We have a customer who runs 200 mm wafer lines with their own technicians and pays for every repair. They need a robot that moves wafers between cassettes and process stations in clean-room air (not in a vacuum chamber) and grips them by suction. It should hold two wafers at once, so that a finished one can come out before the fresh one goes in. Figure on 150 a year.

Wafers are 0.725 mm thick and sit at 6.35 mm pitch. The robot must lift 17 inches at 450 mm/s and turn at least 450° at 360°/s. It must also reach straight in and out, without turning the wafer, to 500 mm from its axis at 900 mm/s or better. Arm and drives are rated for 3 kg at the wafer's centre. The hand you supply only carries bare wafers, and heavier loads get their own. Wafers should land within ±0.1 mm each time. If power goes, the lift must not drop and the wafer must stay held. Dust must not come up to wafer level.

It hangs in a 245 mm hole in the tool's deck, on three M6 screws on a 259.1 mm circle, and has to be levelled there. There's 760 mm below the deck. With the lift down, the wafer may sit at most 105 mm above it, and the robot has to turn with its wafers inside a 330 mm radius. Keep it under 35 kg. Hands bolt to our usual wrist face: four M4 on 50.8 mm, four M3 on a 25 mm square and two 3 mm dowels 25 mm apart. The existing cabinet gives 48 V for motors and 24 V, and vacuum comes by 6 mm tube. Anything that needs resetting should be reachable with the arm in place. We're a precision machine shop. This volume won't carry casting or moulding tools, and assembly is bench work by hand.

The designer's answer:

**What the deck and the wafer allow**

The robot has four motions to provide: lift, turn, reach, and a hand that keeps its heading while it reaches. The worst load is 3 kg at full reach. The tightest limits are the 105 mm above the deck and the 245 mm hole.

A slide carrying the hand would be the simplest way to reach. With the wafer 198 mm from the hand's centre, it must travel 302 mm to either side. With a 100 mm carriage the rail is about 700 mm long and sweeps a 350 mm radius, over the 330 allowed. It also puts open rails at wafer level. I choose two folding links of 182.9 mm. They put the wafer at 2 × 182.9 + 198 = 564 mm. Folded, the elbow's end is 215 mm from the axis, well inside the wafer's own 298 mm, so the spare reach takes no room.

One hand with a fork at each end holds both wafers. The arm can extend to either side of the axis, so each fork can work.

**One motor for the reach**

A motor at the elbow would need a stack of about 88 mm (reducer 52.5, motor and resolver 35.5). The two links together have only 67 mm of height. So a single drive hangs in the top of the column and turns the shoulder, and belts do the rest. A fixed 88-tooth pulley drives 44 teeth at the elbow, and 28 teeth there drive 56 at the wrist. The elbow turns −2 and the wrist +1 times the shoulder, so the hand runs straight and keeps its heading. At 160°/s the wrist peaks at 2.79 rad/s × 366 mm = 1,020 mm/s, as it crosses the axis.

**The belts decide the links**

A sideways force on the fork does no work on the reaching motion, so the shoulder's reducer does not hold it. The inner belt does. The turning drive's peak of 49 N m pulls 49 / 0.042 = 1,170 N. An AT3 belt 25 mm wide bears 40 N/cm a tooth. With 16 teeth counted, that is 1,600 N. This width sets the inner link's 39 mm height.

With the arm out, a blocked fork gets 49 / 0.564 = 87 N, and the outer belt 87 × 198 / 26.7 = 645 N. At 15 mm wide it bears 840 N on 14 teeth. Folded, the full 49 N m would pull 1,830 N. The controller therefore lowers the turning torque from 49 to 17 N m as the arm folds.

Idlers on eccentrics tension both belts. The elbow turns on two angular contact bearings, one above the inner belt and one inside its pulley, 23 mm apart. The payload's 30 N × 381 mm = 11.4 N m loads each with about 500 N.

**Fitting the lift below the deck**

A 16 mm screw in line with the column would fill the turning drive's 17 mm bore, which the arm's lines need. I put a 16 × 10 ball screw beside the column instead. The body is 690 mm long. Less two 12 mm plates, two 10 mm buffers with 1.5 mm of overrun each, and 431.8 mm of stroke, 211 mm is left for the carriage. That allows two blocks on each of two rails, 88 mm apart.

At 450 mm/s the screw turns at 2,700 rpm. I estimate the moving parts at 12 kg, so with the payload they weigh about 150 N. The drive gives 280 N continuously and 790 N at peak. A 1 N m spring brake on the screw holds 1 / 0.00159 = 630 N.

The column is a 90 × 7.5 mm aluminium tube, 414 mm long. The payload's 17 N m tilts its top by 0.06 mrad, which lowers the wafer by 0.03 mm.

**Turning and reaching torque**

Hollow strain wave reducers drive both axes. They have almost no backlash, their own bearings carry column and arm, and the lines pass through them.

- **Turning:** ratio 50. Speeding up 3 kg at full reach at 500°/s² takes 3 × 0.564² × 8.7 = 8.3 N m, and the arm's own 3 kg, counted at elbow and wrist as below, adds 2.2 N m, against 17 rated.
- **Reaching:** ratio 100. A 500°/s² ramp brings the shoulder to full speed within 26°. At 350°/s² it would need 37°, and the hand, reaching out from the folded arm, would peak at 820 mm/s, of 900. The payload takes 3.5 N m as the hand speeds up and up to 4.1 N m as it brakes. Links and hand weigh under 3 kg by my estimate, about half of it in the inner link. That half, counted at the elbow, adds 1.5 × 0.183² × 8.7 = 0.4 N m, and the rest, counted at the wrist, up to 4.1 / 2 = 2.1 N m. That makes 6.6 N m at most, against 7.8 rated.
- **Turning folded at full speed with 3 kg on one fork:** the load pulls outward with 23.5 N, and the shoulder must hold 23.5 × 0.366 = 8.6 N m. That is above its rating but far below its 28 N m peak. On a 500° move it lasts under a second. Turned with the arm part way out, it would rise to 14.5 N m, or about 18 N m with hand and outer link, still below the peak.

Two fixed pins and a plain dog would limit turning to less than one turn. A loose ring between dog and pins allows ±250°.

**A hand that fits between wafers**

Neighbouring wafers leave 6.35 − 0.725 = 5.6 mm. A 3 mm blade with 1 mm pads leaves 1.6 mm of that free. Suction runs in channels milled in its underside. The valves are open without current, so a wafer stays held while the vacuum supply lasts.

**Keeping dust down**

A PTFE ring floats in the top flange with 0.1 mm of play round the column, so it closes the gap without squeezing. A fan draws air down through the body and out of a vent near the base. Covers and lids enclose the rest, with narrow gaps at the arm's joints.

**Making 150 a year**

- Round pieces are turned and plates and links milled, mostly in 6061-T6. Rotor hubs, the elbow's hub, the hollow posts, the wrist flange and the eccentrics are 303 stainless.
- The spine is a 6063 extrusion. Both rail seats and both ends are milled in one set-up.
- Covers and sheet brackets are laser-cut 5052. The one awkward cable guide, at the elbow, is printed in nylon.
- Motors, resolvers, reducers, rails, screw, bearings, belts, brake, valves and sensors are bought.

**Lines through five moving joints**

A bonded ribbon rolls in a loop beside the lift and ends in sockets on the carriage. From there the lines rise through the turning drive and form a loose coil of five turns in the column, which takes up ±250° by opening and closing about 14 %. At the elbow they pass through a plastic-lined post. Leads and hoses have plugs or unions on the carriage and again in the column or the inner link, so the ribbon, the coil's lines and the arm's lines can be changed separately.

**Assembly and service**

The lift is built on the spine and set on the base. Column and arm are built and tried on the bench, lowered through the head plate, and plugged in. The screw's nut and drive float 0.25 mm each way until they are aligned to the rails. The inner idlers have their own lid under the link. The outer idler's lid comes off with the hand in place.

**Check against the brief**

- **Two wafers:** met, one on each fork. **6.35 mm pitch:** 1.6 mm is free, but what the arm's droop, levelling and the cassette's errors take of it has to be worked out.
- **Lift 17 inches:** met, 431.8 mm. **Turn:** met, 500°. **Reach:** met, 564 mm.
- **Speeds:** the gearing gives 450 mm/s, 360°/s and 1,020 mm/s with the motors at 3,000 rpm or less; to be tested under load. Reaching out from the folded arm, the hand peaks at 1,020 × cos 26° = 920 mm/s, of 900.
- **3 kg:** the drives bear it, with the short shoulder overload above. The blade supplied does not: I estimate 4 mm of droop at 3 kg and 0.5 mm at 0.4 kg. Heavier loads need a stiffer hand, as the brief allows. For the arm it isn't shown yet: links and bearings must be calculated, the elbow's with the inner belt's 2 × 600 N added.
- **±0.1 mm and cleanliness:** to be tested.
- **Power loss:** met for the lift, as the brake holds 630 N against 150. The wafer is held only while vacuum lasts, so this half stays open. The buyer must say whether the supply outlasts a power cut; if not, each valve needs a check valve and a reservoir of its own on its supply side, as an empty fork's valve opens too and would drain a shared one.
- **Deck hole:** met. The vacuum inlet stands 35 mm from the middle of its panel, where it reaches √(113.5² + 42.5²) = 121 mm from the axis, of 122.5, and passes ready fitted. Another 20 mm out it would reach 129 mm, and would have to be fitted, with the right cover off, once the body is through the hole. The panel's foot screw stands beyond the inlet, where a key reaches it. The rear screw heads, at 119.7 mm, pass. The loose stop lead is unplugged first.
- **Depth:** met, 690 mm of 760. **Wafer height:** met, 95 mm of 105, the rest being left for levelling. **Turning radius:** met, 298 mm of 330.
- **Mounting circle, levelling, wrist face, 48 and 24 V supply, 6 mm vacuum tube:** met. The resolvers also need 7 V at 10 kHz from the cabinet, which the buyer has yet to confirm.
- **Mass:** met by estimate, 30 kg.
- **Resetting with the arm in place:** met for belt tension, with the lift raised to reach the inner idlers' lid and the arm out to reach the idlers' screws. The levelling screws open upward, the reach switch is set with the lift raised, and the turning switches with the right cover off.

Weak spots:

- Both peak torques at once would pull 1,830 N on the inner belt, over its 1,600. The controller must turn and reach in sequence.
- Motor current peaks at 15.4 A through 13 A connectors, so peaks must stay short. The time limit to set in the amplifiers is still to be calculated.
- The blade's suction holds a bare wafer against about 1.0 N sideways. Turning at full speed with the arm out would pull 0.053 kg × 22 m/s² = 1.2 N, so fast turns must be made with the arm folded.
- The elbow's upper pulley is bonded and pinned, and that joint has to be broken to renew the elbow's bearings. For an owner who pays for repairs, this is the design's worst service job. Before release, pulley and post need a joint that comes apart and still carries the outer belt's 8.6 N m.

design.py (build123d, millimetres) builds the pieces and their assembly, and ends with product, the parts list, where each made piece names the folder of its shop programs. Its other words: bodies: what moves as one, the first standing still; joins: how the copies of a body hold; joints: a tree, each at 0 in the pose drawn; stops: copies that meet at the end of a range; couples: gears, screws, belts and cables; followers: pushed along until they touch; cables: drawn only; order: each copy with the way it comes from, and how far; show: about six seconds of the product at work; stands: false if it is held, hung or bolted down; mounted: what a wall, door or bench holds; pushed: stays until it is moved on; yearly: how many are made in a year; spec: the ratings, loads, sizes and flows of such a product; drives: what moves each axis; tools: tool points with their payload; unit: two parts of one bought reducer or screw. Part 1 of 5:

FILE: design.py
"""Top-mounted wafer handling robot: lift, turn and radial reach, with one double fork blade."""
import math
from functools import cache

from build123d import *


# Body
BODY_D, BODY_H = 235, 690
FLANGE_D, FLANGE_T = 277, 13
MOUNT_PCD, MOUNT_START, LEVEL_TURN = 259.1, 90, 5  # three M6 to the tool's deck, a levelling screw beside each
COVER_T, COVER_GAP, SEAM = 1.5, 0.5, 0.8
FLAT_Y, CREASE_R = 101, 2
CREASE_LAND = 2  # a straight strip between the crease and the rolled shell
SEAM_X, SEAM_SLOT = 17.5, 4.8
SEAM_ROWS = [43 + 152 * k for k in range(5)]
REAR_TURN = 6  # the rear seam's screws, either side of it
NOTCH_TURN, NOTCH_X, NOTCH_H = 20, 92.5, 90
VENT_TURN, VENT_Z, VENT_N, VENT_PITCH, VENT_D = 120, 59, 8, 7.5, 5
INSIDE_R, INSIDE_Y = BODY_D / 2 - COVER_T, FLAT_Y - COVER_T

# Frame
PLATE_T = 12
HEAD_Z = BODY_H - PLATE_T
SPINE_L = HEAD_Z - PLATE_T
WEB_Y, SEAT_Y, RIB_Y, RIB_X = -93.5, -91, -54, (58, 70)
SPINE_BOLTS = [(s * 64, y) for s in (-1, 1) for y in (-84, -62)]
SPINE_DOWELS = [(-64, -73), (64, -73)]
POST_W, POST_Y = 40, 102
POST_BOLTS = [(-12, 108.5), (12, 108.5)]
FLANGE_PCD, FLANGE_PILOT = 150, 120
SEAL_D, SEAL_T, PILOT_H, RETAINER_T, RETAINER_PCD = 100, 4, 2, 3, 111

# Lift
STROKE, LEAD = 431.8, 10
RAIL_X, RAIL_L, RAIL_Z, RAIL_PITCH, RAIL_W, BLOCK_H, BLOCK_HOLES = 38, 600, 314, 60, 15, 28, 26
RAIL_HOLES = [RAIL_PITCH * (k - 4.5) for k in range(10)]
BLOCK_ZS, BLOCK_W, LEDGE = (52, 140), 34, (5, 36, 2.5)  # the right rail lies against a shoulder and its blocks against two ledges; the left rail follows them
BACK_Y = SEAT_Y + BLOCK_H
BACK_T, BACK_W, HORN_X = 12, 112, 40
FACE_Y = BACK_Y + BACK_T
BUFFER_D, BUFFER = 16, 10
LIMIT, OVERRUN = 0.7, 1.5  # past either end of the stroke a limit switch trips, and then two buffers are met, which stop a runaway at peak thrust in 2.5
BUFFERS = [(s * 48, FACE_Y - 4) for s in (-1, 1)]
BACK_Z = PLATE_T + BUFFER + OVERRUN
HORN_Z = HEAD_Z - BUFFER - OVERRUN - STROKE
DECK_Z, DECK_T, DECK_X = 200, 35, 52
UNDER_Z = DECK_Z - DECK_T
DECK_BOLTS = [(x, z) for x in (-30, 30) for z in (173, 192)]
DECK_DOWELS = [(-44, 182.5), (44, 182.5)]
FLAG_Z, FLAG_H, FLAG_T, FLAG_HOLES = 88, 15, 1.5, (10, 17)
SWITCH_ZS, SWITCH_HOLES = (FLAG_Z - LIMIT, 100, FLAG_Z + FLAG_H + STROKE + LIMIT), (-9.5, 9.5)
SCREW_X, NUT_PCD, NUT_D, FLOAT = -77, 38, 28, 0.6  # nut and Z drive float in their seats until the screw has been aligned to the rails
NUT_TURNS = (45, 90, 135, 225, 270, 315)
Z_D, Z_PILOT, Z_PCD, Z_CAP_PCD, BRAKE_PCD = 74, 54, 67, 44, 48
BRAKE_Z, Z_FOOT_Z, Z_CASE_Z, Z_RESOLVER_Z, Z_STACK_Z, Z_NECK_Z, Z_THRUST_Z, Z_SHOULDER_Z, Z_TOP_Z = 48, 50, 55, 60, 82, 101, 112, 132, 134
Z_KEY_Z, BRAKE_KEY_Z, Z_TIE_PCD, Z_TIE_Z = 80, 43, 66, 37
Z_LEAD_TURN, LEAD_SLOT, BRAKE_LEAD_Z, Z_RESOLVER_LEAD_Z, Z_MOTOR_LEAD_Z = 65, 8, BRAKE_Z - 15, Z_RESOLVER_Z + 5, Z_STACK_Z - 4
Z_KEYWAY = (3, 6.4)  # width, and depth from the axis

# Theta and R drives
THETA_GEAR = dict(od=95, flange=8, pcd=84, n=12, body=74, depth=25.5, length=51.5, bore=21, shaft=26, out=62, out_pcd=46, out_m=4, end=34, end_pcd=27.5)
R_GEAR = dict(od=74, flange=7, pcd=64, n=8, body=54, depth=26, length=52.5, bore=14, shaft=18, out=45, out_pcd=34, out_m=3, end=27, end_pcd=20.5)
GEAR_OUT, GEAR_THREAD = 19, 1.5  # the reducers' blind threads are 1.5 diameters deep
LARGE_MOTOR = dict(od=60, stack=10, winding=4.5, gap=43, bore=33, rim=1.8)
SMALL_MOTOR = dict(od=50, stack=8, winding=4, gap=35, bore=26, rim=1.6)
LARGE_RESOLVER, SMALL_RESOLVER, RESOLVER_H = (52, 32), (42, 25), 10
THETA_CUP = dict(flange=76, pcd=70, pilot=64, liner=19, wall=1)
R_CUP = dict(flange=66, pcd=60, pilot=54, liner=12, wall=0.5)
HUB_L, STACK_DROP, CUP_DROP, CUP_T, CUP_BOSS = 31, 4, 35.5, 4, 6  # below a reducer's input end
R_SEAT_Z, R_CASE_D, HALF_STEP = 665, 67, 22.5  # the R drive hangs in the top of the column, and its reducer's own bearing carries the arm
THETA_END_Z = DECK_Z + GEAR_OUT + 1 - THETA_GEAR["length"]
R_END_Z = R_SEAT_Z + GEAR_OUT + 1 - R_GEAR["length"]
THETA_CASE_PCD, THETA_CASE_T = 86, 6
LINER_L = 101
FOOT_Z, FOOT_T, FOOT_D, FOOT_PCD, FOOT_PILOT = DECK_Z + GEAR_OUT, 12, 124, 100, 67
FOOT_TOP, FOOT_SCREW_Z = FOOT_Z + FOOT_T, FOOT_Z + 5
STOP_R, STOP_D, STOP_PIN_L, STOP_TURN, STOP_SWING = 55.5, 6, 20, 120, 99  # the column's dog drags the ring's booted lug to either fixed pin, which ends theta at 252 degrees
STOP_RING_D, LUG_R, LUG_W, LUG_H, BOOT_R, BOOT_T, BOOT_H = 104, 58.5, 8, 15.5, 60.5, 6, 15
HOME_R, HOME_TURN, HOME_L, HOME_GAP = 61, 320, 25, 0.6  # the home switch sees the vane over half a turn; the vane's leading edge is home
VANE_BORE, VANE_D, VANE_T, VANE_PCD, VANE_TURNS = 107, 127, 3, 115, (15, 90, 165)
SIDE_R, SIDE_TURN, SIDE_GAP = 56, 327, 0.4  # the side switch sees the ring's steel fin while the ring is clockwise of its middle; the ring can lift 0.2, and 0.8 is assured
FIN_Z, FIN_T, FIN_R, FIN_SPAN, FIN_GAP = 207.5, 1.5, 50, 90, 0.5  # the fin passes over the fixed pins and under the dog

# Column
COLUMN_D = 90
COLUMN_WALL, SPIGOT_D, SPIGOT_L, TUBE_PCD, TUBE_FLANGE_D = 7.5, 76, 3, 82, 110
TUBE_Z, TUBE_TOP = FOOT_TOP + 8, R_SEAT_Z - 12
ROOF_Z, COLLAR_Z, HEAD_SCREW_Z, NECK_D, HEAD_BORE, PULLEY_PILOT, PULLEY_PCD = 697, 707, 695, 74, 51.5, 54, 64
R_HOME_R, R_HOME_TURN, SECTOR, SECTOR_R = 40, 45, 100, 44  # the R switch sees steel on one side of home and a window on the other
R_LEAD_R, R_LEAD_D = 38.7, 10
R_STOP_R, R_SWING, R_LUG_R, R_LUG_W, R_LUG_Z, R_LUG_H, SLEEVE_D, SLEEVE_H = 31.2, 92, 36, 12, 685, 11, 11, 12  # the hub's lug ends the swing on two sleeved pins
BRACKET_X, BRACKET_W, BRACKET_FOOT, BRACKET_CLAMP_Z, BRACKET_SOCKET_Z = -11, 50, 14.5, 506, 532
COIL_R, COIL_TURNS, COIL_ZS = 25, 5, (262, 452)  # the lines take up theta in a loose coil, which opens and closes by 14 %

# Arm
LINK, ARM_TURN = 182.9, 102
SHOULDER_D, ARM_W = 95, 64
INNER_Z, INNER_H, OUTER_Z, OUTER_H = 708, 39, 749, 26
RIM, WALL, CORNER_R = 1.5, 3.5, 6.5
INNER_LID_T, OUTER_LID_T, INNER_DECK, OUTER_FLOOR, OUTER_BOSS = 2.5, 2.5, 6, 3.5, 4
CHANNEL_X, LINE_CHANNEL = 22, (24, 2)  # in the inner deck: it takes the lines over the fixed pulley and the belt
WRIST_TROUGH, WRIST_TROUGH_Z = (64, 13), 750  # in the outer floor: it takes the lines under the wrist pulley
HUB_D, HUB_BORE, HUB_PCD, HUB_TOP, HUB_SCREW_Z, HUB_WELL = 50, 17, 41, 742.5, 705, (24, 730)
HUB_TURNS, HOSE_SLOT, HOSE_SLOT_H = (45, 90, 135, 225, 270, 315), 10.5, 7
PIVOT, ELBOW_BOSS_D, ELBOW_RECESS = (30, 42, 7), 56, 51  # a 71806 bearing in the link, over the elbow pulley
FOOT_BEARING, FOOT_BEARING_Z, FOOT_SHOULDER = (20, 32, 7), 715, 23  # a 71804 bearing on the post, inside that pulley: the belt runs between the two
ELBOW_Z, ELBOW_LIP, ELBOW_TOP, ELBOW_FLANGE_T, ELBOW_PCD, ELBOW_PULLEY_PCD, ELBOW_SCREW_Z = 738, (39, 1.5), 750, 3, 42, 23.5, 727
POST_Z, POST_PCD, POST_BORE, POST_FOOT, POST_RIM, POST_TOP = 709.5, 27, 11, (33, 4.5), (36, 1.5), 764.5
POST_PIN_R, POST_PIN_Z, POST_FLANGE_T = 5.6, 760, 2  # three radial dowels take the outer belt's 8.6 N m at 54 MPa of shear
THROAT, BUSH_D, BUSH_FLARE = 10, 17, 3  # the lines' way through the elbow is plastic from end to end, and flared at both
PAN_X, PAN_W, PAN_H, TROUGH_X, TROUGH_W, TROUGH_Z = 142.5, 40, 4.5, 145, 12, 705  # the lines pass under the post in a pan, outside the top flange's rim
TRAY_X, TRAY_W, TRAY_T, TRAY_GAP, TRAY_RIM, TRAY_FOOT = 146, 31, 1.1, 0.5, (159, 1.2, 1.7), (20, 16.5)
FUNNEL_D, FUNNEL_FLARE, FUNNEL_WELL, TRAY_SCREWS = 16.6, 4, 18, [(152, -9), (152, 1.5)]
TRAY_PAD_XS, TRAY_PAD_H = (136, 159), 7  # between the belt's spans, for the guide and the earth tag
LID_POCKET_AT, LID_POCKET = (165, 6), (54, 32, 1.5)  # headroom over the tray
WRIST = (20, 32, 7)  # a matched pair of 71804 bearings, back to back
WRIST_BEARING_Z, WRIST_POST_PCD, WRIST_PCD, WRIST_NECK, WRIST_COLLAR, WRIST_WELL, SHIM_T = 757.5, 31, 43, 49, 55, 41, 0.5
TOOTH_PITCH, GROOVE_W, GROOVE_DEEP, FLANK = 3, 1.6, 1, 25  # AT3: the groove's floor, its depth and its flanks' angle
BELT_BACK, BELT_LAND = 0.6, 0.2
INNER_IDLER, OUTER_IDLER, IDLER_X, IDLER_SEAT = (12, 24, 6), (12, 21, 5), 98, 12  # 6901 and 6801 bearings on eccentrics
INNER_BELT = dict(teeth=193, big=88, small=44, width=25, face=25.4, z=711.8, idlers=2, idler_d=INNER_IDLER[1])
OUTER_BELT = dict(teeth=166, big=56, small=28, width=15, face=15.5, z=753.5, idlers=1, idler_d=OUTER_IDLER[1])
BELT_FLANGE_D, BELT_FLANGE_T = 86, 0.8
PULLEY_CAP, PULLEY_CAP_GAP = (52, 76, 3), 0.1  # its bore, spigot and thickness; its rim stands clear of the teeth
THROW, ECCENTRIC_SPIGOT, SPIGOT_PROUD, IDLER_SHOULDER = 2.5, 20, 0.5, 14.6
CLIP_GROOVE, CLIP_LAND, KEY_SOCKET, KEY_DRILL = (11.5, 1.1), 1.4, (5.1, 4), (5.2, 5)  # for a DIN 471 circlip 12 x 1, and a 5 mm hexagon key
INNER_ECCENTRIC = dict(bearing=INNER_IDLER, rings=4, stand=1.5, spigot=5, m=5, thread=7.5)
OUTER_ECCENTRIC = dict(bearing=OUTER_IDLER, rings=3, stand=1.25, spigot=0.9, m=4, thread=7.5)
IDLER_RELIEF = (20, 58, 1)  # in the inner lid, under the eccentrics' ends
SCANNER_X, SCANNER_Z, SCANNER_GAP, SCANNER_HOLES, SCANNER_SEAT = 150, 9, 12, (-6, 6), 9.5
SCANNER_LEAD, SCANNER_PLUG_L = (SCANNER_X + 3, 20), 8

# Wrist and blade
WRIST_Z, WRIST_T, WRIST_D = 775.5, 4.5, 58
TOOL_PCD, TOOL_SQUARE, HOSE_HOLE = 50.8, 25, 15
UNDER_L, UNDER_T, UNDER_SLOT = 160, 1, 40
BLADE_Z = WRIST_Z + WRIST_T + UNDER_T
BLADE_L, BLADE_T, NECK_W, FORK_X, FORK_R, FINGER_W, FORK_BLEND = 424, 3, 44, 198, 56, 12, 40
PORT_X, PAD_X, PAD_D, PAD_H = 22, 206, 9, 1
CHANNEL_W, CHANNEL_DEEP, LID_W, LID_T = 3, 1.5, 7, 0.5
CENTRE_L, CENTRE_FLAT, CENTRE_W, CENTRE_T, CENTRE_END, CENTRE_SEAT = 184, 136, 48, 4, 1, 2
TIE_X, TIE_Y = 72, 14  # the centre plate's ends are screwed to the blade, and carry its bending
BARB_L, COUPLER_L = 8, 24

# Services
PANEL_T, PANEL_W, PANEL_R, PANEL_FOOT = 2, 132, 2, 20
INLET, GRIP = (-35, 29), (-50, 77)  # so near the panel's middle, the inlet passes the deck's hole ready fitted
GRIP_HOLE = (8, 7.3)  # a strain relief bushing's hole, and across its flats
SOCKET_Y, SOCKET_ZS, SOCKET_HOLES = 18, (38, 64), 47  # D-sub shell size B
PANEL_SCREWS = [(NOTCH_X - 14, y) for y in (-57, 55)]
FAN_X, FAN_SIZE, FAN_T, FAN_HOLES, FAN_FOOT = 90, 60, 15, 50, 22
FAN_SCREWS = [(FAN_X - 15, y) for y in (-20, 20)]
MANIFOLD_Y, MANIFOLD, VALVE_XS, GALLERY_Z, PORT_Z = 20, (56, 24, 18), (-11, 11), 13, 5.5
ORIFICE = 0.6  # it meters each fork's suction, so that its sensor reads -20 kPa without a wafer and -80 with one
MANIFOLD_SCREWS = [(-23, -6), (23, -6)]
BOARD, BOARD_CORNER, BOARD_HOLE_D, BOARD_Z, STANDOFF = (76, 90, 1.6), 2, 3.2, 145, 8
BOARD_HOLES = [(x, y) for x in (-12, 12) for y in (-30, 30)]
GUIDE_T, GUIDE_Z, GUIDE_SCREW_ZS, CLAMP_ZS = 4, (110, 645), (150, 305, 460, 615), (125, 400)  # it backs the rolling loop over the whole stroke
CLAMP_X, CLAMP, CLAMP_HOLES, CLAMP_SQUEEZE, EAR_Y = 80, (44, 12, 7), (-18.5, 18.5), 0.3, 14
RIBBON = (4, 4, 3.5, 3.5, 3.5, 3.5, 2.5, 2.5, 2.5)  # the lines of the rolling loop, bonded side by side: two motors, two resolvers, two for sensors, two hoses and earth
CONNECTOR_SIZES = {"Motor": (10, 10), "Resolver": (8, 5), "Sensor": (6, 5), "Earth": (5, 5), "Hose": (5, 5)}
SOCKET_L, MATED_L, PLUG_NOSE = 18, 28, 8
SOCKET_PLATE_XS, SOCKET_PLATE_ZS, CARRIAGE_SOCKET_Z, Z_SOCKET_Z, ARM_SOCKET_X = (49, 111.5), (118, 190), 120, 42, 50
EARTH, TAG_T, TAG_L = (38, 60), 0.5, 11
INNER_EARTH, OUTER_EARTH, BLADE_EARTH = (146, 0), (140, -9), (0, 16.5)
PLUG_X, PLUG_Y, PLUG_PITCH, HEADER = 29, -33, 13, (0, -39)  # the board's plugs stand in two columns
LEFT_PLUGS = ("24 V", "brake", "fan", "Z low", "Z home", "Z high")
RIGHT_PLUGS = ("valve A", "valve B", "vacuum A", "vacuum B", "theta sensors", "arm sensors")

PLAY, GLUE, PRESS, TIGHT = 0.04, 0.05, 0.06, 0.02  # pilots, bonded seats, pressed rings, and reamers under or over a dowel's size
NIP = 0.3  # a cap, ring or pulley stands so far off its seat that it presses the bearings, whose widths vary by 0.25 a pair
PITCH = {2: 0.4, 3: 0.5, 4: 0.7, 5: 0.8, 6: 1}
CLEAR = {2: 2.4, 3: 3.4, 4: 4.5, 5: 5.5, 6: 6.6}
CAP_HEAD = {2: 3.8, 3: 5.5, 4: 7, 5: 8.5, 6: 10}
SPOT = {3: 6.5, 4: 8, 5: 10, 6: 11}
UP = (Align.CENTER, Align.CENTER, Align.MIN)
DOWN = (Align.CENTER, Align.CENTER, Align.MAX)


# Places

def polar(r, turn):
    return r * math.cos(math.radians(turn)), r * math.sin(math.radians(turn))


def bolt_circle(d, count, start=0):
    return [polar(d / 2, start + 360 * k / count) for k in range(count)]


def on_top(points, z):
    return [Pos(x, y, z) for x, y in points]


def on_bottom(points, z):
    return [Pos(x, y, z) * Rot(180, 0, 0) for x, y in points]


def on_back(points, y):
    """Places (x, z) on a face that looks toward +y."""
    return [Pos(x, y, z) * Rot(-90, 0, 0) for x, z in points]


def on_front(points, y):
    return [Pos(x, y, z) * Rot(90, 0, 0) for x, z in points]


def on_side(points, x, way=1):
    """Places (y, z) on a face that looks toward +x, or -x."""
    return [Pos(x, y, z) * Rot(0, 90 * way, 0) for y, z in points]


def on_round(turns, r, z):
    return [Rot(0, 0, turn) * Pos(r, 0, z) * Rot(0, 90, 0) for turn in turns]


def within(frame, places):
    return [frame * place for place in places]


# Sketches and features

def half_section(corners, datum=0):
    """Half of a turned piece, from corners (diameter, height) or (diameter, height, chamfer)."""
    plain = [Vector(c[0] / 2, 0, c[1] - datum) for c in corners]
    points = []
    for k, (corner, here) in enumerate(zip(corners, plain)):
        beside = (plain[k - 1], plain[(k + 1) % len(plain)])
        points += [here + (other - here).normalized() * corner[2] for other in beside] if len(corner) > 2 else [here]
    return Face(Wire.make_polygon(points))


def ring_section(bore, outside, low, high, edge=0.3):
    return half_section([(bore, low, edge), (outside, low, edge), (outside, high, edge), (bore, high, edge)])


@cache
def hole_shape(*corners):
    return Solid.revolve(half_section([(0, corners[0][1]), *corners, *([(0, corners[-1][1])] if corners[-1][0] else [])]), 360, Axis.Z)


def sink(*corners):
    add(hole_shape(*corners), mode=Mode.SUBTRACT)


def drill_point(d, depth):
    return (d, -depth), (0, -depth - d / 2 * math.tan(math.radians(20)))


def through(d, depth):
    sink((d, 0), (d, -depth))


def drilled(d, depth):
    sink((d, 0), *drill_point(d, depth))


def reamed(d, depth, fit=-TIGHT):
    sink((d + fit, 0), (d + fit, -depth), (d - 0.2, -depth), *drill_point(d - 0.2, depth + 0.6))


def tapped(m, depth, drill=None):
    core = m - PITCH[m]
    sink((m, 0), (m, -depth), (core, -depth), *drill_point(core, drill or depth + 2 * PITCH[m]))


def counterbored(m, seat, depth):
    sink((SPOT[m], 0), (SPOT[m], -seat), (CLEAR[m], -seat), (CLEAR[m], -depth))


def countersunk(m, depth, above=0.6):
    head = 2.24 * m
    sink((head + 2 * above, above), (CLEAR[m], (CLEAR[m] - head) / 2), (CLEAR[m], -depth))


def sharp_corners(sketch):
    """The corners of a sketch at which its outline is not tangent."""
    found = []
    for corner in sketch.vertices():
        at = Vector(corner)
        ways = [edge.tangent_at(end) for edge in sketch.edges() for end in (0, 1) if (edge.position_at(end) - at).length < 1e-4]
        if len(ways) == 2 and abs(ways[0].dot(ways[1])) < 0.999:
            found.append(corner)
    return found


def key_seat(width, length, floor, z):
    """A closed keyway in the +x side of an upright shaft."""
    with BuildSketch(Plane.YZ.offset(floor)) as sketch:
        with Locations((0, z)):
            SlotOverall(length, width, rotation=90)
    return sketch.sketch


def bent_section(points, thickness, radius):
    """Sheet seen on edge: its middle line through points, with bends of that inside radius."""
    with BuildSketch() as section:
        with BuildLine():
            FilletPolyline(*points, radius=radius + thickness / 2)
        trace(line_width=thickness)
    return section.sketch


# Belts

def pitch_radius(teeth):
    return teeth * TOOTH_PITCH / (2 * math.pi)


def belt_stretches(belt, idler_y):
    """The pitch line, clockwise: for each wheel its centre, signed radius, angle of arrival, wrap and the run that follows."""
    idlers = [(IDLER_X, side * idler_y, -belt["idler_d"] / 2 - BELT_BACK) for side in (1, -1)[:belt["idlers"]]]
    wheels = [(0, 0, pitch_radius(belt["big"])), idlers[0], (LINK, 0, pitch_radius(belt["small"])), *idlers[1:]]
    runs = []
    for (x0, y0, r0), (x1, y1, r1) in zip(wheels, wheels[1:] + wheels[:1]):
        apart = math.hypot(x1 - x0, y1 - y0)
        runs.append((math.atan2(y1 - y0, x1 - x0) + math.acos((r0 - r1) / apart), math.sqrt(apart ** 2 - (r0 - r1) ** 2)))
    return [(x, y, r, runs[k - 1][0], (math.copysign(1, r) * (runs[k - 1][0] - runs[k][0])) % math.tau * abs(r), runs[k][1]) for k, (x, y, r) in enumerate(wheels)]


def idler_y(belt):
    """Where the idlers take up all of the belt's slack."""
    tight, slack = 0, 30
    for _ in range(40):
        y = (tight + slack) / 2
        length = sum(wrap + run for *_, wrap, run in belt_stretches(belt, y))
        tight, slack = (y, slack) if length > belt["teeth"] * TOOTH_PITCH else (tight, y)
    return y


def belt_point(stretches, along, out):
    along %= sum(wrap + run for *_, wrap, run in stretches)
    for x, y, r, arrival, wrap, run in stretches:
        if along <= wrap + run + 1e-6:
            turn, straight = arrival - min(along, wrap) / r, max(along - wrap, 0)
            return x + (r + out) * math.cos(turn) + straight * math.sin(turn), y + (r + out) * math.sin(turn) - straight * math.cos(turn)
        along -= wrap + run


def groove_turn(belt, wheel):
    """The angle of one groove of the "big" or "small" pulley, in step with the belt's teeth."""
    stretches = belt_stretches(belt, idler_y(belt))
    before = stretches[:2] if wheel == "small" else []
    _, _, r, arrival, *_ = stretches[len(before)]
    return round(math.degrees(arrival + sum(wrap + run for *_, wrap, run in before) / r) % (360 / belt[wheel]), 2)


def pulley_d(teeth):
    return round(2 * (pitch_radius(teeth) - BELT_LAND), 2)


def grooves(belt, wheel, datum):
    high = GROOVE_DEEP + 0.2
    with BuildSketch(Plane.XY.offset(belt["z"] - datum)) as sketch:
        with PolarLocations(pulley_d(belt[wheel]) / 2 - GROOVE_DEEP + high / 2, belt[wheel], groove_turn(belt, wheel)):
            Trapezoid(GROOVE_W + 2 * high * math.tan(math.radians(FLANK)), high, 90 - FLANK, rotation=90)
    return sketch.sketch


def belt_top(belt):
    return belt["z"] + belt["face"]


def belt_z(belt):
    return belt["z"] + (belt["face"] - belt["width"]) / 2


def timing_belt(belt):
    stretches = belt_stretches(belt, idler_y(belt))
    tooth = [(-1.15, -BELT_LAND), (-0.7, -BELT_LAND - 0.95), (0.7, -BELT_LAND - 0.95), (1.15, -BELT_LAND)]
    with BuildPart() as part:
        with BuildSketch():
            with BuildLine():
                along = 0
                for *_, wrap, run in stretches:
                    ThreePointArc(*[belt_point(stretches, along + wrap * f, BELT_BACK) for f in (0, 0.5, 1)])
                    Line(belt_point(stretches, along + wrap, BELT_BACK), belt_point(stretches, along + wrap + run, BELT_BACK))
                    along += wrap + run
            make_face()
            Polygon(*[belt_point(stretches, k * TOOTH_PITCH + u, out) for k in range(belt["teeth"]) for u, out in tooth][::-1], align=None, mode=Mode.SUBTRACT)
        extrude(amount=belt["width"], dir=(0, 0, 1))
    return part.part


# Frame and covers

NOTCH, VENT = Rot(0, 0, NOTCH_TURN), Rot(0, 0, VENT_TURN)
LIFT = Pos(SCREW_X, 0)
NOTCH_HALF = math.degrees(math.acos(NOTCH_X / (BODY_D / 2)))
ROLL_START = math.degrees(math.atan2(CREASE_LAND, INSIDE_R - CREASE_R) - math.asin((INSIDE_Y - CREASE_R) / math.hypot(INSIDE_R - CREASE_R, CREASE_LAND)))
ROLL_END = 90 - math.degrees(SEAM / 2 / INSIDE_R)
CREASE = Vector(polar(INSIDE_R - CREASE_R, ROLL_START)) + Vector(polar(CREASE_LAND, ROLL_START - 90))
VENT_TURNS = [VENT_TURN + math.degrees((k - (VENT_N - 1) / 2) * VENT_PITCH / INSIDE_R) for k in range(VENT_N)]
VENT_ZS = [VENT_Z + (k - (VENT_N - 1) / 2) * VENT_PITCH for k in range(VENT_N)]


def plate_outline(notched):
    with BuildSketch() as sketch:
        Circle(INSIDE_R - 0.3)
        with Locations((0, -INSIDE_Y + 0.2)):
            Rectangle(BODY_D, 40, align=(Align.CENTER, Align.MAX), mode=Mode.SUBTRACT)
        if notched:
            with Locations(NOTCH * Pos(NOTCH_X, 0)):
                Rectangle(40, BODY_D, align=(Align.MIN, Align.CENTER), mode=Mode.SUBTRACT)
        fillet(sharp_corners(sketch), 3)
    return sketch.sketch


def make_base_plate():
    with BuildPart() as part:
        extrude(plate_outline(True), PLATE_T)
        with Locations(LIFT * Pos(0, 0, PLATE_T)):
            through(Z_PILOT, 2.5)
        with Locations(on_bottom(SPINE_BOLTS, 0)):
            counterbored(6, 6.5, PLATE_T)
        with Locations(on_bottom(POST_BOLTS, 0)):
            counterbored(5, 6, PLATE_T)
        with Locations(within(LIFT, on_bottom(bolt_circle(Z_PCD, 4, 45), 0))):
            counterbored(4, 7, PLATE_T)
        with Locations(on_top(SPINE_DOWELS, PLATE_T)):
            through(5 + TIGHT, PLATE_T)
        with Locations(on_top([*BUFFERS, EARTH], PLATE_T), within(NOTCH, on_top(PANEL_SCREWS, PLATE_T)), within(VENT, on_top(FAN_SCREWS, PLATE_T)),
                       within(Pos(0, MANIFOLD_Y), on_top(MANIFOLD_SCREWS, PLATE_T))):
            through(4, PLATE_T)
    return part.part


def make_head_plate():
    with BuildPart() as part:
        extrude(plate_outline(False), PLATE_T)
        with Locations((0, 0, PLATE_T)):
            through(FLANGE_PILOT, PLATE_T)  # the column is lowered through it
        with Locations(LIFT * Pos(0, 0, PLATE_T)):
            sink((27, 0), (26, -0.5), (26, -PLATE_T))  # H7: the screw's head bearing floats in it
        with Locations(on_top(SPINE_BOLTS, PLATE_T)):
            counterbored(6, 6.5, PLATE_T)
        with Locations(on_top(POST_BOLTS, PLATE_T)):
            counterbored(5, 6, PLATE_T)
        with Locations(on_bottom(bolt_circle(FLANGE_PCD, 6, 30), 0)):
            counterbored(5, 6, PLATE_T)
        with Locations(on_top(SPINE_DOWELS, PLATE_T)):
            through(5 + TIGHT, PLATE_T)
        with Locations(on_top(BUFFERS, PLATE_T)):
            through(4, PLATE_T)
    return part.part


def make_top_flange():
    groove = SEAL_T + 0.2 - PILOT_H
    with BuildPart() as part:
        revolve(half_section([(COLUMN_D + 1.5, FLANGE_T, 0.5), (FLANGE_D, FLANGE_T, 0.8), (FLANGE_D, 0, 0.5), (FLANGE_PILOT - 0.1, 0), (FLANGE_PILOT - 0.1, -PILOT_H, 0.4),
                              (SEAL_D + 2, -PILOT_H, 0.3), (SEAL_D + 2, groove), (COLUMN_D + 1.5, groove, 0.3)]), Axis.Z)
        with Locations(on_top(bolt_circle(MOUNT_PCD, 3, MOUNT_START), FLANGE_T)):
            counterbored(6, 6.5, FLANGE_T)
        with Locations(on_top(bolt_circle(MOUNT_PCD, 3, MOUNT_START + LEVEL_TURN), FLANGE_T)):
            through(6, FLANGE_T)
        with Locations(on_bottom(bolt_circle(FLANGE_PCD, 6, 30), 0)):
            tapped(5, 9.3)
        with Locations(on_bottom(bolt_circle(RETAINER_PCD, 4), -PILOT_H)):
            tapped(3, 6.5)
    return part.part


def make_seal_retainer():
    with BuildPart() as part:
        add(tube(FLANGE_PILOT - 1, (FLANGE_PILOT - COLUMN_D - 3) / 2, RETAINER_T))
        with Locations(on_bottom(bolt_circle(RETAINER_PCD, 4), 0)):
            countersunk(3, RETAINER_T)
    return part.part


def make_seal_ring():
    """A gap seal against dust, which holds no pressure: it floats in the top flange and centres itself on the column, with 0.1 of play and no squeeze."""
    with BuildPart() as part:
        revolve(ring_section(COLUMN_D + 0.2, SEAL_D, 0, SEAL_T, 0.6), Axis.Z)
    return part.part


def spine_outline(stock=0):
    """The extruded section; stock stands on the rails' seats and shoulders until they are milled."""
    shoulder = RAIL_X + RAIL_W / 2
    half = lambda x: [(57, -INSIDE_Y), (RIB_X[1], -90.5), (RIB_X[1], RIB_Y), (RIB_X[0], RIB_Y), (RIB_X[0], SEAT_Y + 3), (x - stock, SEAT_Y + 3),
                      (x - stock, SEAT_Y + stock), (28.5 + stock, SEAT_Y + stock), (26, WEB_Y)]
    return half(shoulder) + [(-x, y) for x, y in half(shoulder + 0.5)[::-1]]


def make_spine():
    with BuildPart() as part:
        with BuildSketch():
            Polygon(*spine_outline(), align=None)
        extrude(amount=SPINE_L)
        with Locations(on_back([(x, RAIL_Z + z - PLATE_T) for x in (-RAIL_X, RAIL_X) for z in RAIL_HOLES], SEAT_Y)):
            through(4, INSIDE_Y + SEAT_Y)
        with Locations(on_back([(x, z - PLATE_T) for x in (-SEAM_X, SEAM_X) for z in SEAM_ROWS], WEB_Y)):
            through(4, INSIDE_Y + WEB_Y)
        with Locations(on_back([(x, z - PLATE_T) for x in SWITCH_HOLES for z in SWITCH_ZS], WEB_Y)):
            through(3, INSIDE_Y + WEB_Y)
        with Locations(on_back([(sum(RIB_X) / 2, z - PLATE_T) for z in GUIDE_SCREW_ZS], RIB_Y)):
            tapped(4, 9)
        with Locations(on_bottom(SPINE_BOLTS, 0), on_top(SPINE_BOLTS, SPINE_L)):
            tapped(6, 13)
        with Locations(on_bottom(SPINE_DOWELS, 0), on_top(SPINE_DOWELS, SPINE_L)):
            reamed(5, 8)
    return part.part


def make_rear_post():
    with BuildPart() as part:
        with BuildSketch():
            Circle(INSIDE_R)
            with Locations((0, POST_Y)):
                Rectangle(POST_W, 20, align=(Align.CENTER, Align.MIN), mode=Mode.INTERSECT)
        extrude(amount=SPINE_L)
        with Locations([place for z in SEAM_ROWS for place in on_round((90 - REAR_TURN, 90 + REAR_TURN), INSIDE_R + 0.1, z - PLATE_T)]):
            tapped(4, 8.5)
        with Locations(on_front([(x, BOARD_Z + z - PLATE_T) for x, z in BOARD_HOLES], POST_Y)):
            tapped(3, 7.5)
        with Locations(on_bottom(POST_BOLTS, 0), on_top(POST_BOLTS, SPINE_L)):
            tapped(5, 12)
    return part.part


def cover_section():
    """The right cover seen from above: a flat strip, a crease, a short land and the rolled shell."""
    with BuildSketch() as sketch:
        with BuildLine():
            ends = []
            for wall in (0, COVER_T):
                crease = CenterArc(CREASE, CREASE_R + wall, -90, 90 + ROLL_START)
                roll = CenterArc((0, 0), INSIDE_R + wall, ROLL_START, ROLL_END - ROLL_START)
                Line(crease @ 1, roll @ 0)
                ends.append((Line((SEAM / 2, -INSIDE_Y - wall), crease @ 0) @ 0, roll @ 1))
            for inside, outside in zip(*ends):
                Line(inside, outside)
        make_face()
    return sketch.sketch


def cover(side):
    with BuildPart() as part:
        extrude(cover_section() if side > 0 else Rot(0, 180, 0) * cover_section(), BODY_H - 2 * COVER_GAP, dir=(0, 0, 1))
        with BuildSketch(Plane.XZ.offset(INSIDE_Y - 1)):
            with Locations([(0, z - COVER_GAP) for z in SEAM_ROWS]):
                SlotCenterToCenter(2 * SEAM_X, SEAM_SLOT)
        extrude(amount=COVER_T + 2, mode=Mode.SUBTRACT)
        mouths = [e for e in part.edges().filter_by(Axis.Y) if abs(e.center().X) < SEAM and e.center().Y < 0 and 1 < e.center().Z < BODY_H - 2]
        fillet(mouths, 2)
        with Locations([place for z in SEAM_ROWS for place in on_round([90 - side * REAR_TURN], BODY_D / 2 + 1, z - COVER_GAP)]):
            through(5.5, COVER_T + 2)
        if side > 0:
            with BuildSketch():
                Polygon((0, 0), polar(BODY_D, NOTCH_TURN - NOTCH_HALF), polar(BODY_D, NOTCH_TURN + NOTCH_HALF), align=None)
            extrude(amount=NOTCH_H - COVER_GAP, mode=Mode.SUBTRACT)
        else:
            with Locations([place for z in VENT_ZS for place in on_round(VENT_TURNS, BODY_D / 2 + 1, z - COVER_GAP)]):
                through(VENT_D, COVER_T + 2)
    return part.part


def make_right_cover():
    return cover(1)


def make_left_cover():
    return cover(-1)


# Lift

def lead_slot(low, high):
    """Open to one end of its ring, so that a lead slides in as the drive is put together."""
    with Locations(Rot(0, 0, Z_LEAD_TURN) * Pos(0, 0, low)):
        Box(Z_D, LEAD_SLOT, high - low, align=(Align.MIN, Align.CENTER, Align.MIN), mode=Mode.SUBTRACT)


def make_z_motor_foot():
    high = Z_FOOT_Z - PLATE_T
    with BuildPart() as part:
        revolve(half_section([(48, PLATE_T - 2, 0.3), (Z_PILOT - FLOAT, PLATE_T - 2, 0.4), (Z_PILOT - FLOAT, PLATE_T), (Z_D, PLATE_T, 0.5), (Z_D, Z_FOOT_Z, 0.5), (58, Z_FOOT_Z, 0.4),
                              (58, PLATE_T + 3), (48, PLATE_T + 3, 0.3)], PLATE_T), Axis.Z)
        with Locations(on_top(bolt_circle(Z_PCD, 4, 45), high)):
            through(CLEAR[4], high)
        with Locations(on_bottom(bolt_circle(Z_TIE_PCD, 2), 0)):
            counterbored(3, Z_TIE_Z - PLATE_T, high)
        lead_slot(BRAKE_LEAD_Z - LEAD_SLOT / 2 - PLATE_T, high)
    return part.part


def make_brake_plate():
    seat, top = LARGE_RESOLVER[0], Z_RESOLVER_Z + RESOLVER_H
    with BuildPart() as part:
        revolve(half_section([(21, BRAKE_Z, 0.5), (57.8, BRAKE_Z, 0.4), (57.8, Z_FOOT_Z), (Z_D, Z_FOOT_Z, 0.5), (Z_D, Z_CASE_Z, 0.5), (LARGE_MOTOR["od"], Z_CASE_Z),
                              (LARGE_MOTOR["od"], top, 0.5), (seat + GLUE, top, 0.4), (seat + GLUE, Z_RESOLVER_Z), (seat - 4, Z_RESOLVER_Z), (seat - 4, Z_RESOLVER_Z - 1), (21, Z_RESOLVER_Z - 1, 0.5)], BRAKE_Z), Axis.Z)
        with Locations(on_top(bolt_circle(Z_PCD, 4, 45), Z_CASE_Z - BRAKE_Z)):
            through(CLEAR[4], Z_CASE_Z - Z_FOOT_Z)
        with Locations(on_bottom(bolt_circle(BRAKE_PCD, 3, Z_LEAD_TURN + 180), 0)):
            tapped(3, 7.2)
        with Locations(on_top(bolt_circle(Z_TIE_PCD, 2), Z_CASE_Z - BRAKE_Z)):
            through(CLEAR[3], Z_CASE_Z - Z_FOOT_Z)
        lead_slot(Z_RESOLVER_LEAD_Z - LEAD_SLOT / 2 - BRAKE_Z, top - BRAKE_Z)
    return part.part


def make_z_motor_housing():
    stator, shoulder = LARGE_MOTOR["od"] + GLUE, Z_STACK_Z + LARGE_MOTOR["stack"]
    with BuildPart() as part:
        revolve(half_section([(stator, Z_CASE_Z, 0.5), (Z_D, Z_CASE_Z, 0.5), (Z_D, Z_TOP_Z, 2), (32, Z_TOP_Z, 0.5), (32, Z_THRUST_Z), (28, Z_THRUST_Z), (28, Z_THRUST_Z - 5, 0.5),
                              (58, Z_THRUST_Z - 5), (58, shoulder), (stator, shoulder)], Z_CASE_Z), Axis.Z)
        with Locations(on_bottom(bolt_circle(Z_PCD, 4, 45), 0)):
            tapped(4, 9)
        with Locations(on_top(bolt_circle(Z_CAP_PCD, 4, 45), Z_TOP_Z - Z_CASE_Z)):
            tapped(4, 9.5)
        with Locations(on_bottom(bolt_circle(Z_TIE_PCD, 2), 0)):
            tapped(3, 8.5)
        lead_slot(0, Z_MOTOR_LEAD_Z + 3 - Z_CASE_Z)
    return part.part


def make_z_bearing_cap():
    with BuildPart() as part:
        spigot = Z_SHOULDER_Z - Z_TOP_Z - NIP
        revolve(half_section([(17, 4, 0.4), (54, 4, 0.5), (54, 0, 0.3), (31.9, 0), (31.9, spigot, 0.3), (28, spigot), (28, 0), (17, 0, 0.3)]), Axis.Z)
        with Locations(on_top(bolt_circle(Z_CAP_PCD, 4, 45), 4)):
            through(CLEAR[4], 4)
    return part.part


def make_z_rotor_hub():
    seat, collar = LARGE_MOTOR["bore"] - PLAY, Z_STACK_Z + LARGE_MOTOR["stack"] + 2
    sensor, step = LARGE_RESOLVER[1] - PLAY, Z_RESOLVER_Z + RESOLVER_H
    with BuildPart() as part:
        revolve(half_section([(10, Z_RESOLVER_Z, 0.3), (sensor, Z_RESOLVER_Z, 0.4), (sensor, step), (seat, step), (seat, collar), (37, collar), (37, collar + 3, 0.5),
                              (18, collar + 3), (18, Z_NECK_Z, 0.4), (10, Z_NECK_Z, 0.3)], Z_RESOLVER_Z), Axis.Z)
        Box(Z_KEYWAY[1], Z_KEYWAY[0], Z_NECK_Z - Z_RESOLVER_Z, align=(Align.MIN, Align.CENTER, Align.MIN), mode=Mode.SUBTRACT)  # DIN 6885 keyway
    return part.part


def make_carriage_plate():
    """Drawn lying: x across, y up the spine, z from the blocks toward the column."""
    half = BACK_W / 2
    with BuildPart() as part:
        with BuildSketch() as sketch:
            Polygon(*[(x, z - BACK_Z) for x, z in [(-half, BACK_Z), (half, BACK_Z), (half, HORN_Z), (HORN_X, HORN_Z), (HORN_X, DECK_Z), (-HORN_X, DECK_Z), (-HORN_X, HORN_Z), (-half, HORN_Z)]], align=None)
            fillet(sketch.vertices().group_by(Axis.Y)[1], CORNER_R)
            fillet(sketch.vertices().group_by(Axis.Y)[0] + sketch.vertices().group_by(Axis.Y)[-1], 2)
            with Locations([(0, z - BACK_Z) for z in BLOCK_ZS]):
                RectangleRounded(30, 42, CORNER_R, mode=Mode.SUBTRACT)
        extrude(amount=BACK_T)
        with Locations([(BLOCK_W / 2 - RAIL_X, z - BACK_Z, 0) for z in BLOCK_ZS]):
            Box(*LEDGE, align=(Align.MIN, Align.CENTER, Align.MAX))
        with Locations(on_top([(x, z - BACK_Z) for x, z in BLOCK_SCREWS], BACK_T)):
            counterbored(4, 4.5, BACK_T)
        with Locations(on_bottom([(x, z - BACK_Z) for x, z in DECK_BOLTS], 0)):
            counterbored(6, 6.5, BACK_T)
        with Locations(on_top([(x, z - BACK_Z) for x, z in DECK_DOWELS], BACK_T)):
            through(5 + TIGHT, BACK_T)
        with Locations(on_bottom([(-x, FLAG_Z + FLAG_H / 2 - BACK_Z) for x in FLAG_HOLES], 0)):
            tapped(3, 7.5)
    return part.part


BLOCK_SCREWS = [(x + dx * BLOCK_HOLES / 2, z + dz * BLOCK_HOLES / 2) for x in (-RAIL_X, RAIL_X) for z in BLOCK_ZS for dx in (-1, 1) for dz in (-1, 1)]
NUT_SCREWS = [polar(NUT_PCD / 2, turn) for turn in NUT_TURNS]
STOP_PINS = [polar(STOP_R, STOP_TURN + way * STOP_SWING) for way in (-1, 1)]
RING_SWING = round(STOP_SWING - math.degrees(math.asin((LUG_W + 2 * BOOT_T + STOP_D) / 2 / STOP_R)), 2)
DOG, THETA_HOME, THETA_SIDE = polar(STOP_R, STOP_TURN + 180 - ARM_TURN), polar(HOME_R, HOME_TURN), polar(SIDE_R, SIDE_TURN)
STOP_PIN_Z, DOG_Z, FIN_TURN = FIN_Z - FIN_GAP, FIN_Z + FIN_T + FIN_GAP, SIDE_TURN - STOP_TURN


def switch_screws(out):
    """The set screws of the two theta switches, so far from each switch's axis."""
    return [on_side([(y, DECK_Z - 4)], x + out)[0] for x, y in (THETA_HOME, THETA_SIDE)]

def make_carriage_platform():
    with BuildPart() as part:
        with BuildSketch() as sketch:
            Polygon((-DECK_X, FACE_Y), (DECK_X, FACE_Y), (DECK_X, EAR_Y), (103, EAR_Y), (103, EAR_Y + 13), (64, EAR_Y + 13), (30, 56), (-34, 56), (-60, 24), (-101, 24), (-101, -24), (-62, -24), align=None)
            fillet([v for v in sketch.vertices() if v.X < 100 and v.Y > FACE_Y + 1], CORNER_R)
            fillet(sketch.vertices().group_by(Axis.X)[-1], 1)
        extrude(amount=DECK_T)
        with Locations((0, 0, DECK_T)):
            sink((THETA_GEAR["body"] + 1, 0), (THETA_GEAR["body"], -0.5), (THETA_GEAR["body"], -DECK_T))
        with Locations(LIFT * Pos(0, 0, DECK_T)):
            sink((NUT_D + FLOAT + 1, 0), (NUT_D + FLOAT, -0.5), (NUT_D + FLOAT, -DECK_T))
        with Locations(within(LIFT, on_bottom(NUT_SCREWS, 0))):
            tapped(5, 12)
        with Locations(on_top(bolt_circle(THETA_GEAR["pcd"], THETA_GEAR["n"]), DECK_T)):
            tapped(3, 9)
        with Locations(on_top(STOP_PINS, DECK_T)):
            reamed(STOP_D, DECK_Z - STOP_PIN_Z + STOP_PIN_L + 0.5)
        with Locations(on_top([THETA_HOME, THETA_SIDE], DECK_T)):
            through(4.1, DECK_T)
        with Locations(within(Pos(0, 0, -UNDER_Z), switch_screws(10))):
            through(3, 10)
        with Locations(on_bottom(bolt_circle(THETA_CASE_PCD, 4), 0)):
            tapped(4, 9.5)
        with Locations(on_front([(x, z - UNDER_Z) for x, z in DECK_BOLTS], FACE_Y)):
            tapped(6, 12.5)
        with Locations(on_front([(x, z - UNDER_Z) for x, z in DECK_DOWELS], FACE_Y)):
            reamed(5, 8)
        with Locations(on_front([(CLAMP_X + x, DECK_T / 2) for x in CLAMP_HOLES], EAR_Y)):
            tapped(3, 8.5)
    return part.part


def make_z_flag():
    t = FLAG_T
    with BuildPart() as part:
        extrude(bent_section([(FLAG_HOLES[1] + 4, -t / 2), (0, -t / 2), (0, -23)], t, t), FLAG_H, dir=(0, 0, 1))
        with Locations(on_back([(x, FLAG_H / 2) for x in FLAG_HOLES], 0)):
            through(CLEAR[3], t)
    return part.part


# Theta and R drives

def make_theta_motor_housing():
    stator, shoulder, low = LARGE_MOTOR["od"] + GLUE, THETA_END_Z - STACK_DROP - LARGE_MOTOR["stack"], THETA_END_Z - CUP_DROP
    pilot, outside, cup = THETA_GEAR["body"] - PLAY, THETA_CUP["flange"], THETA_CUP["pilot"]
    with BuildPart() as part:
        revolve(half_section([(cup, low, 0.5), (outside, low, 0.5), (outside, UNDER_Z - THETA_CASE_T), (96, UNDER_Z - THETA_CASE_T, 0.5), (96, UNDER_Z, 0.5), (pilot, UNDER_Z), (pilot, UNDER_Z + 4, 0.5),
                              (stator, UNDER_Z + 4, 0.5), (stator, shoulder), (58, shoulder), (58, shoulder - 2.5), (cup, shoulder - 2.5)], UNDER_Z), Axis.Z)
        with Locations(on_top(bolt_circle(THETA_CASE_PCD, 4), 0)):
            through(CLEAR[4], THETA_CASE_T)
        with Locations(on_bottom(bolt_circle(THETA_CUP["pcd"], 4, 45), low - UNDER_Z)):
            tapped(3, 7.5)
    return part.part


def rotor_hub(gear, motor, resolver):
    """Hangs on the wave generator, whose end face is z = 0, and carries the rotors of motor and resolver."""
    seat, sensor, step = motor["bore"] - PLAY, resolver[1] - PLAY, RESOLVER_H - HUB_L
    with BuildPart() as part:
        revolve(half_section([(gear["bore"], -HUB_L, 0.3), (sensor, -HUB_L, 0.3), (sensor, step), (seat, step), (seat, 2 - STACK_DROP), (gear["end"] + 4, 2 - STACK_DROP), (gear["end"] + 4, 2.5, 0.3),
                              (gear["end"] + PLAY, 2.5, 0.4), (gear["end"] + PLAY, 0), (gear["bore"], 0, 0.3)]), Axis.Z)
        with Locations(on_top(bolt_circle(gear["end_pcd"], 6), 0)):
            through(3.2, HUB_L)
    return part.part


def make_theta_rotor_hub():
    return rotor_hub(THETA_GEAR, LARGE_MOTOR, LARGE_RESOLVER)


def make_r_rotor_hub():
    return rotor_hub(R_GEAR, SMALL_MOTOR, SMALL_RESOLVER)


def resolver_lead(resolver):
    return Pos(0, 4.2 - resolver[0] / 2)


def resolver_cup(cup, resolver):
    """Closes a motor housing at z = 0, and holds the resolver's stator and the liner tube."""
    seat, low, liner = resolver[0] + GLUE, CUP_DROP - HUB_L, cup["liner"]
    with BuildPart() as part:
        revolve(half_section([(liner + GLUE, -CUP_T - CUP_BOSS, 0.3), (liner + 9, -CUP_T - CUP_BOSS, 0.5), (liner + 9, -CUP_T), (cup["flange"], -CUP_T, 0.4), (cup["flange"], 0, 0.3), (cup["pilot"] - PLAY, 0),
                              (cup["pilot"] - PLAY, low + RESOLVER_H, 0.5), (seat, low + RESOLVER_H, 0.4), (seat, low), (seat - 3, low), (seat - 3, 0), (liner + GLUE, 0, 0.3)]), Axis.Z)
        with Locations(on_top(bolt_circle(cup["pcd"], 4, 45), 0)):
            through(CLEAR[3], CUP_T)
        with Locations(resolver_lead(resolver)):
            through(4.5, CUP_T)
        with BuildSketch(Plane.XY.offset(-CUP_T)):  # motor lead
            with Locations((resolver[0] / 2 + 1.2, 0)):
                SlotOverall(30, 7, align=(Align.MIN, Align.CENTER))
        extrude(amount=CUP_T + low + RESOLVER_H, mode=Mode.SUBTRACT)
    return part.part


def make_theta_resolver_cup():
    return resolver_cup(THETA_CUP, LARGE_RESOLVER)


def make_r_resolver_cup():
    return resolver_cup(R_CUP, SMALL_RESOLVER)


def tube(outside, wall, length):
    with BuildPart() as part:
        Cylinder(outside / 2, length, align=UP)
        Cylinder(outside / 2 - wall, length, align=UP, mode=Mode.SUBTRACT)
    return part.part


def make_theta_liner():
    return tube(THETA_CUP["liner"], THETA_CUP["wall"], LINER_L)


def make_r_liner():
    return tube(R_CUP["liner"], R_CUP["wall"], LINER_L)


def stop_ring_outline():
    with BuildSketch() as sketch:
        Circle(STOP_RING_D / 2)
        Rectangle(LUG_R, LUG_W, align=(Align.MIN, Align.CENTER))
        fillet([v for v in sharp_corners(sketch) if v.X < STOP_R], STOP_D / 2 + 0.2)
        fillet(sketch.vertices().group_by(Axis.X)[-1], 1)
    return sketch.sketch


def make_stop_ring():
    """Where the dog has left it tells the controller, at power-up, in which turn the column stands."""
    high, bore = GEAR_OUT - 0.2, THETA_GEAR["od"] + 0.2
    with BuildPart() as part:
        extrude(stop_ring_outline(), LUG_H)
        Cylinder(STOP_RING_D / 2, high, align=UP)
        with BuildSketch(Plane.XY.offset(FIN_Z - DECK_Z)):  # the fin's ledge
            SlotArc(Edge.make_circle(FIN_R + 3.5, Plane.XY, FIN_TURN, FIN_TURN + FIN_SPAN), 7)
        extrude(amount=high, mode=Mode.SUBTRACT)
        with Locations((0, 0, high)):
            through(bore, high)
    return part.part


def make_stop_fin():
    with BuildPart() as part:
        with BuildSketch():
            Polygon((0, 0), *[polar(2 * LUG_R, FIN_TURN + FIN_SPAN * f) for f in (0, 0.5, 1)], align=None)
            Circle(LUG_R, mode=Mode.INTERSECT)
            Circle(FIN_R + GLUE, mode=Mode.SUBTRACT)
        extrude(amount=FIN_T)
    return part.part


def make_stop_boot():
    """Polyurethane of 95 Shore A round the lug: dog and pin each sink into it, which keeps an overrun at full speed under the reducer's momentary 100 N m."""
    with BuildPart() as part:
        with BuildSketch():
            with Locations((BOOT_R, 0)):
                RectangleRounded(20, LUG_W + 2 * BOOT_T, 1.5, align=(Align.MAX, Align.CENTER))
            add(stop_ring_outline(), mode=Mode.SUBTRACT)
        extrude(amount=BOOT_H)
    return part.part


VANE_SCREWS = [polar(VANE_PCD / 2, turn) for turn in VANE_TURNS]


def make_theta_vane():
    with BuildPart() as part:
        with BuildSketch():
            Circle(VANE_D / 2)
            Circle(VANE_BORE / 2, mode=Mode.SUBTRACT)
            Rectangle(2 * VANE_D, VANE_D, align=(Align.CENTER, Align.MAX), mode=Mode.SUBTRACT)
        extrude(amount=VANE_T)
        with Locations(on_bottom(VANE_SCREWS, 0)):
            countersunk(3, VANE_T)
    return part.part


TUBE_SCREWS, TUBE_DOWEL = bolt_circle(TUBE_PCD, 8, HALF_STEP), [(-TUBE_PCD / 2, 0)]
R_HOME = polar(R_HOME_R, R_HOME_TURN)
R_STOP_PINS = [polar(R_STOP_R, way * (180 - R_SWING - math.degrees(math.asin((R_LUG_W + SLEEVE_D) / 2 / R_STOP_R)))) for way in (-1, 1)]
PULLEY_SCREWS, PULLEY_DOWEL, PULLEY_SEAT_Z = bolt_circle(PULLEY_PCD, 6, 30), [(-PULLEY_PCD / 2, 0)], INNER_BELT["z"] - BELT_FLANGE_T
PULLEY_TOP = belt_top(INNER_BELT) + PULLEY_CAP_GAP + BELT_FLANGE_T
PULLEY_CAP_Z = PULLEY_TOP - PULLEY_CAP[2]
HUB_Z = R_SEAT_Z + GEAR_OUT
HUB_OUTPUT_SCREWS = bolt_circle(R_GEAR["out_pcd"], 8, HALF_STEP)
HUB_SCREWS, HUB_DOWEL = [polar(HUB_PCD / 2, turn) for turn in HUB_TURNS], [(-HUB_PCD / 2, 0)]


def make_column_foot():
    out, pilot = THETA_GEAR["out"] + PLAY, FOOT_PILOT - PLAY
    with BuildPart() as part:
        revolve(half_section([(29, 0, 0.5), (out, 0), (out, -2, 0.4), (70, -2, 0.4), (70, 0), (FOOT_D, 0, 0.5), (FOOT_D, FOOT_T, 0.5), (pilot, FOOT_T), (pilot, FOOT_T + 2, 0.4),
                              (61, FOOT_T + 2, 0.4), (61, FOOT_T), (29, FOOT_T, 2)]), Axis.Z)
        with Locations(on_top(bolt_circle(THETA_GEAR["out_pcd"], 8), FOOT_T)):
            counterbored(4, FOOT_TOP - FOOT_SCREW_Z, FOOT_T)
        with Locations(on_top(bolt_circle(FOOT_PCD, 6, 30), FOOT_T)):
            through(4, FOOT_T)
        with Locations(on_top([DOG], FOOT_T)):
            through(STOP_D - TIGHT, FOOT_T)
        with Locations(on_top(TUBE_DOWEL, FOOT_T)):
            through(4 + TIGHT, FOOT_T)
        with Locations(within(Rot(0, 0, HOME_TURN - ARM_TURN), on_top(VANE_SCREWS, FOOT_T))):
            through(3, FOOT_T)
    return part.part


def make_tube_flange():
    high, spigot = TUBE_Z - FOOT_TOP, SPIGOT_D - PLAY
    with BuildPart() as part:
        revolve(half_section([(FOOT_PILOT, 0, 0.5), (TUBE_FLANGE_D, 0, 0.5), (TUBE_FLANGE_D, high, 0.5), (spigot, high), (spigot, high + SPIGOT_L, 0.5), (FOOT_PILOT, high + SPIGOT_L, 1)]), Axis.Z)
        with Locations(on_top(bolt_circle(FOOT_PCD, 6, 30), high)):
            through(CLEAR[4], high)
        with Locations(on_bottom(TUBE_SCREWS, 0)):
            counterbored(3, 3.5, high)
        with Locations(on_top(TUBE_DOWEL, high)):
            through(4 - TIGHT, high)
    return part.part
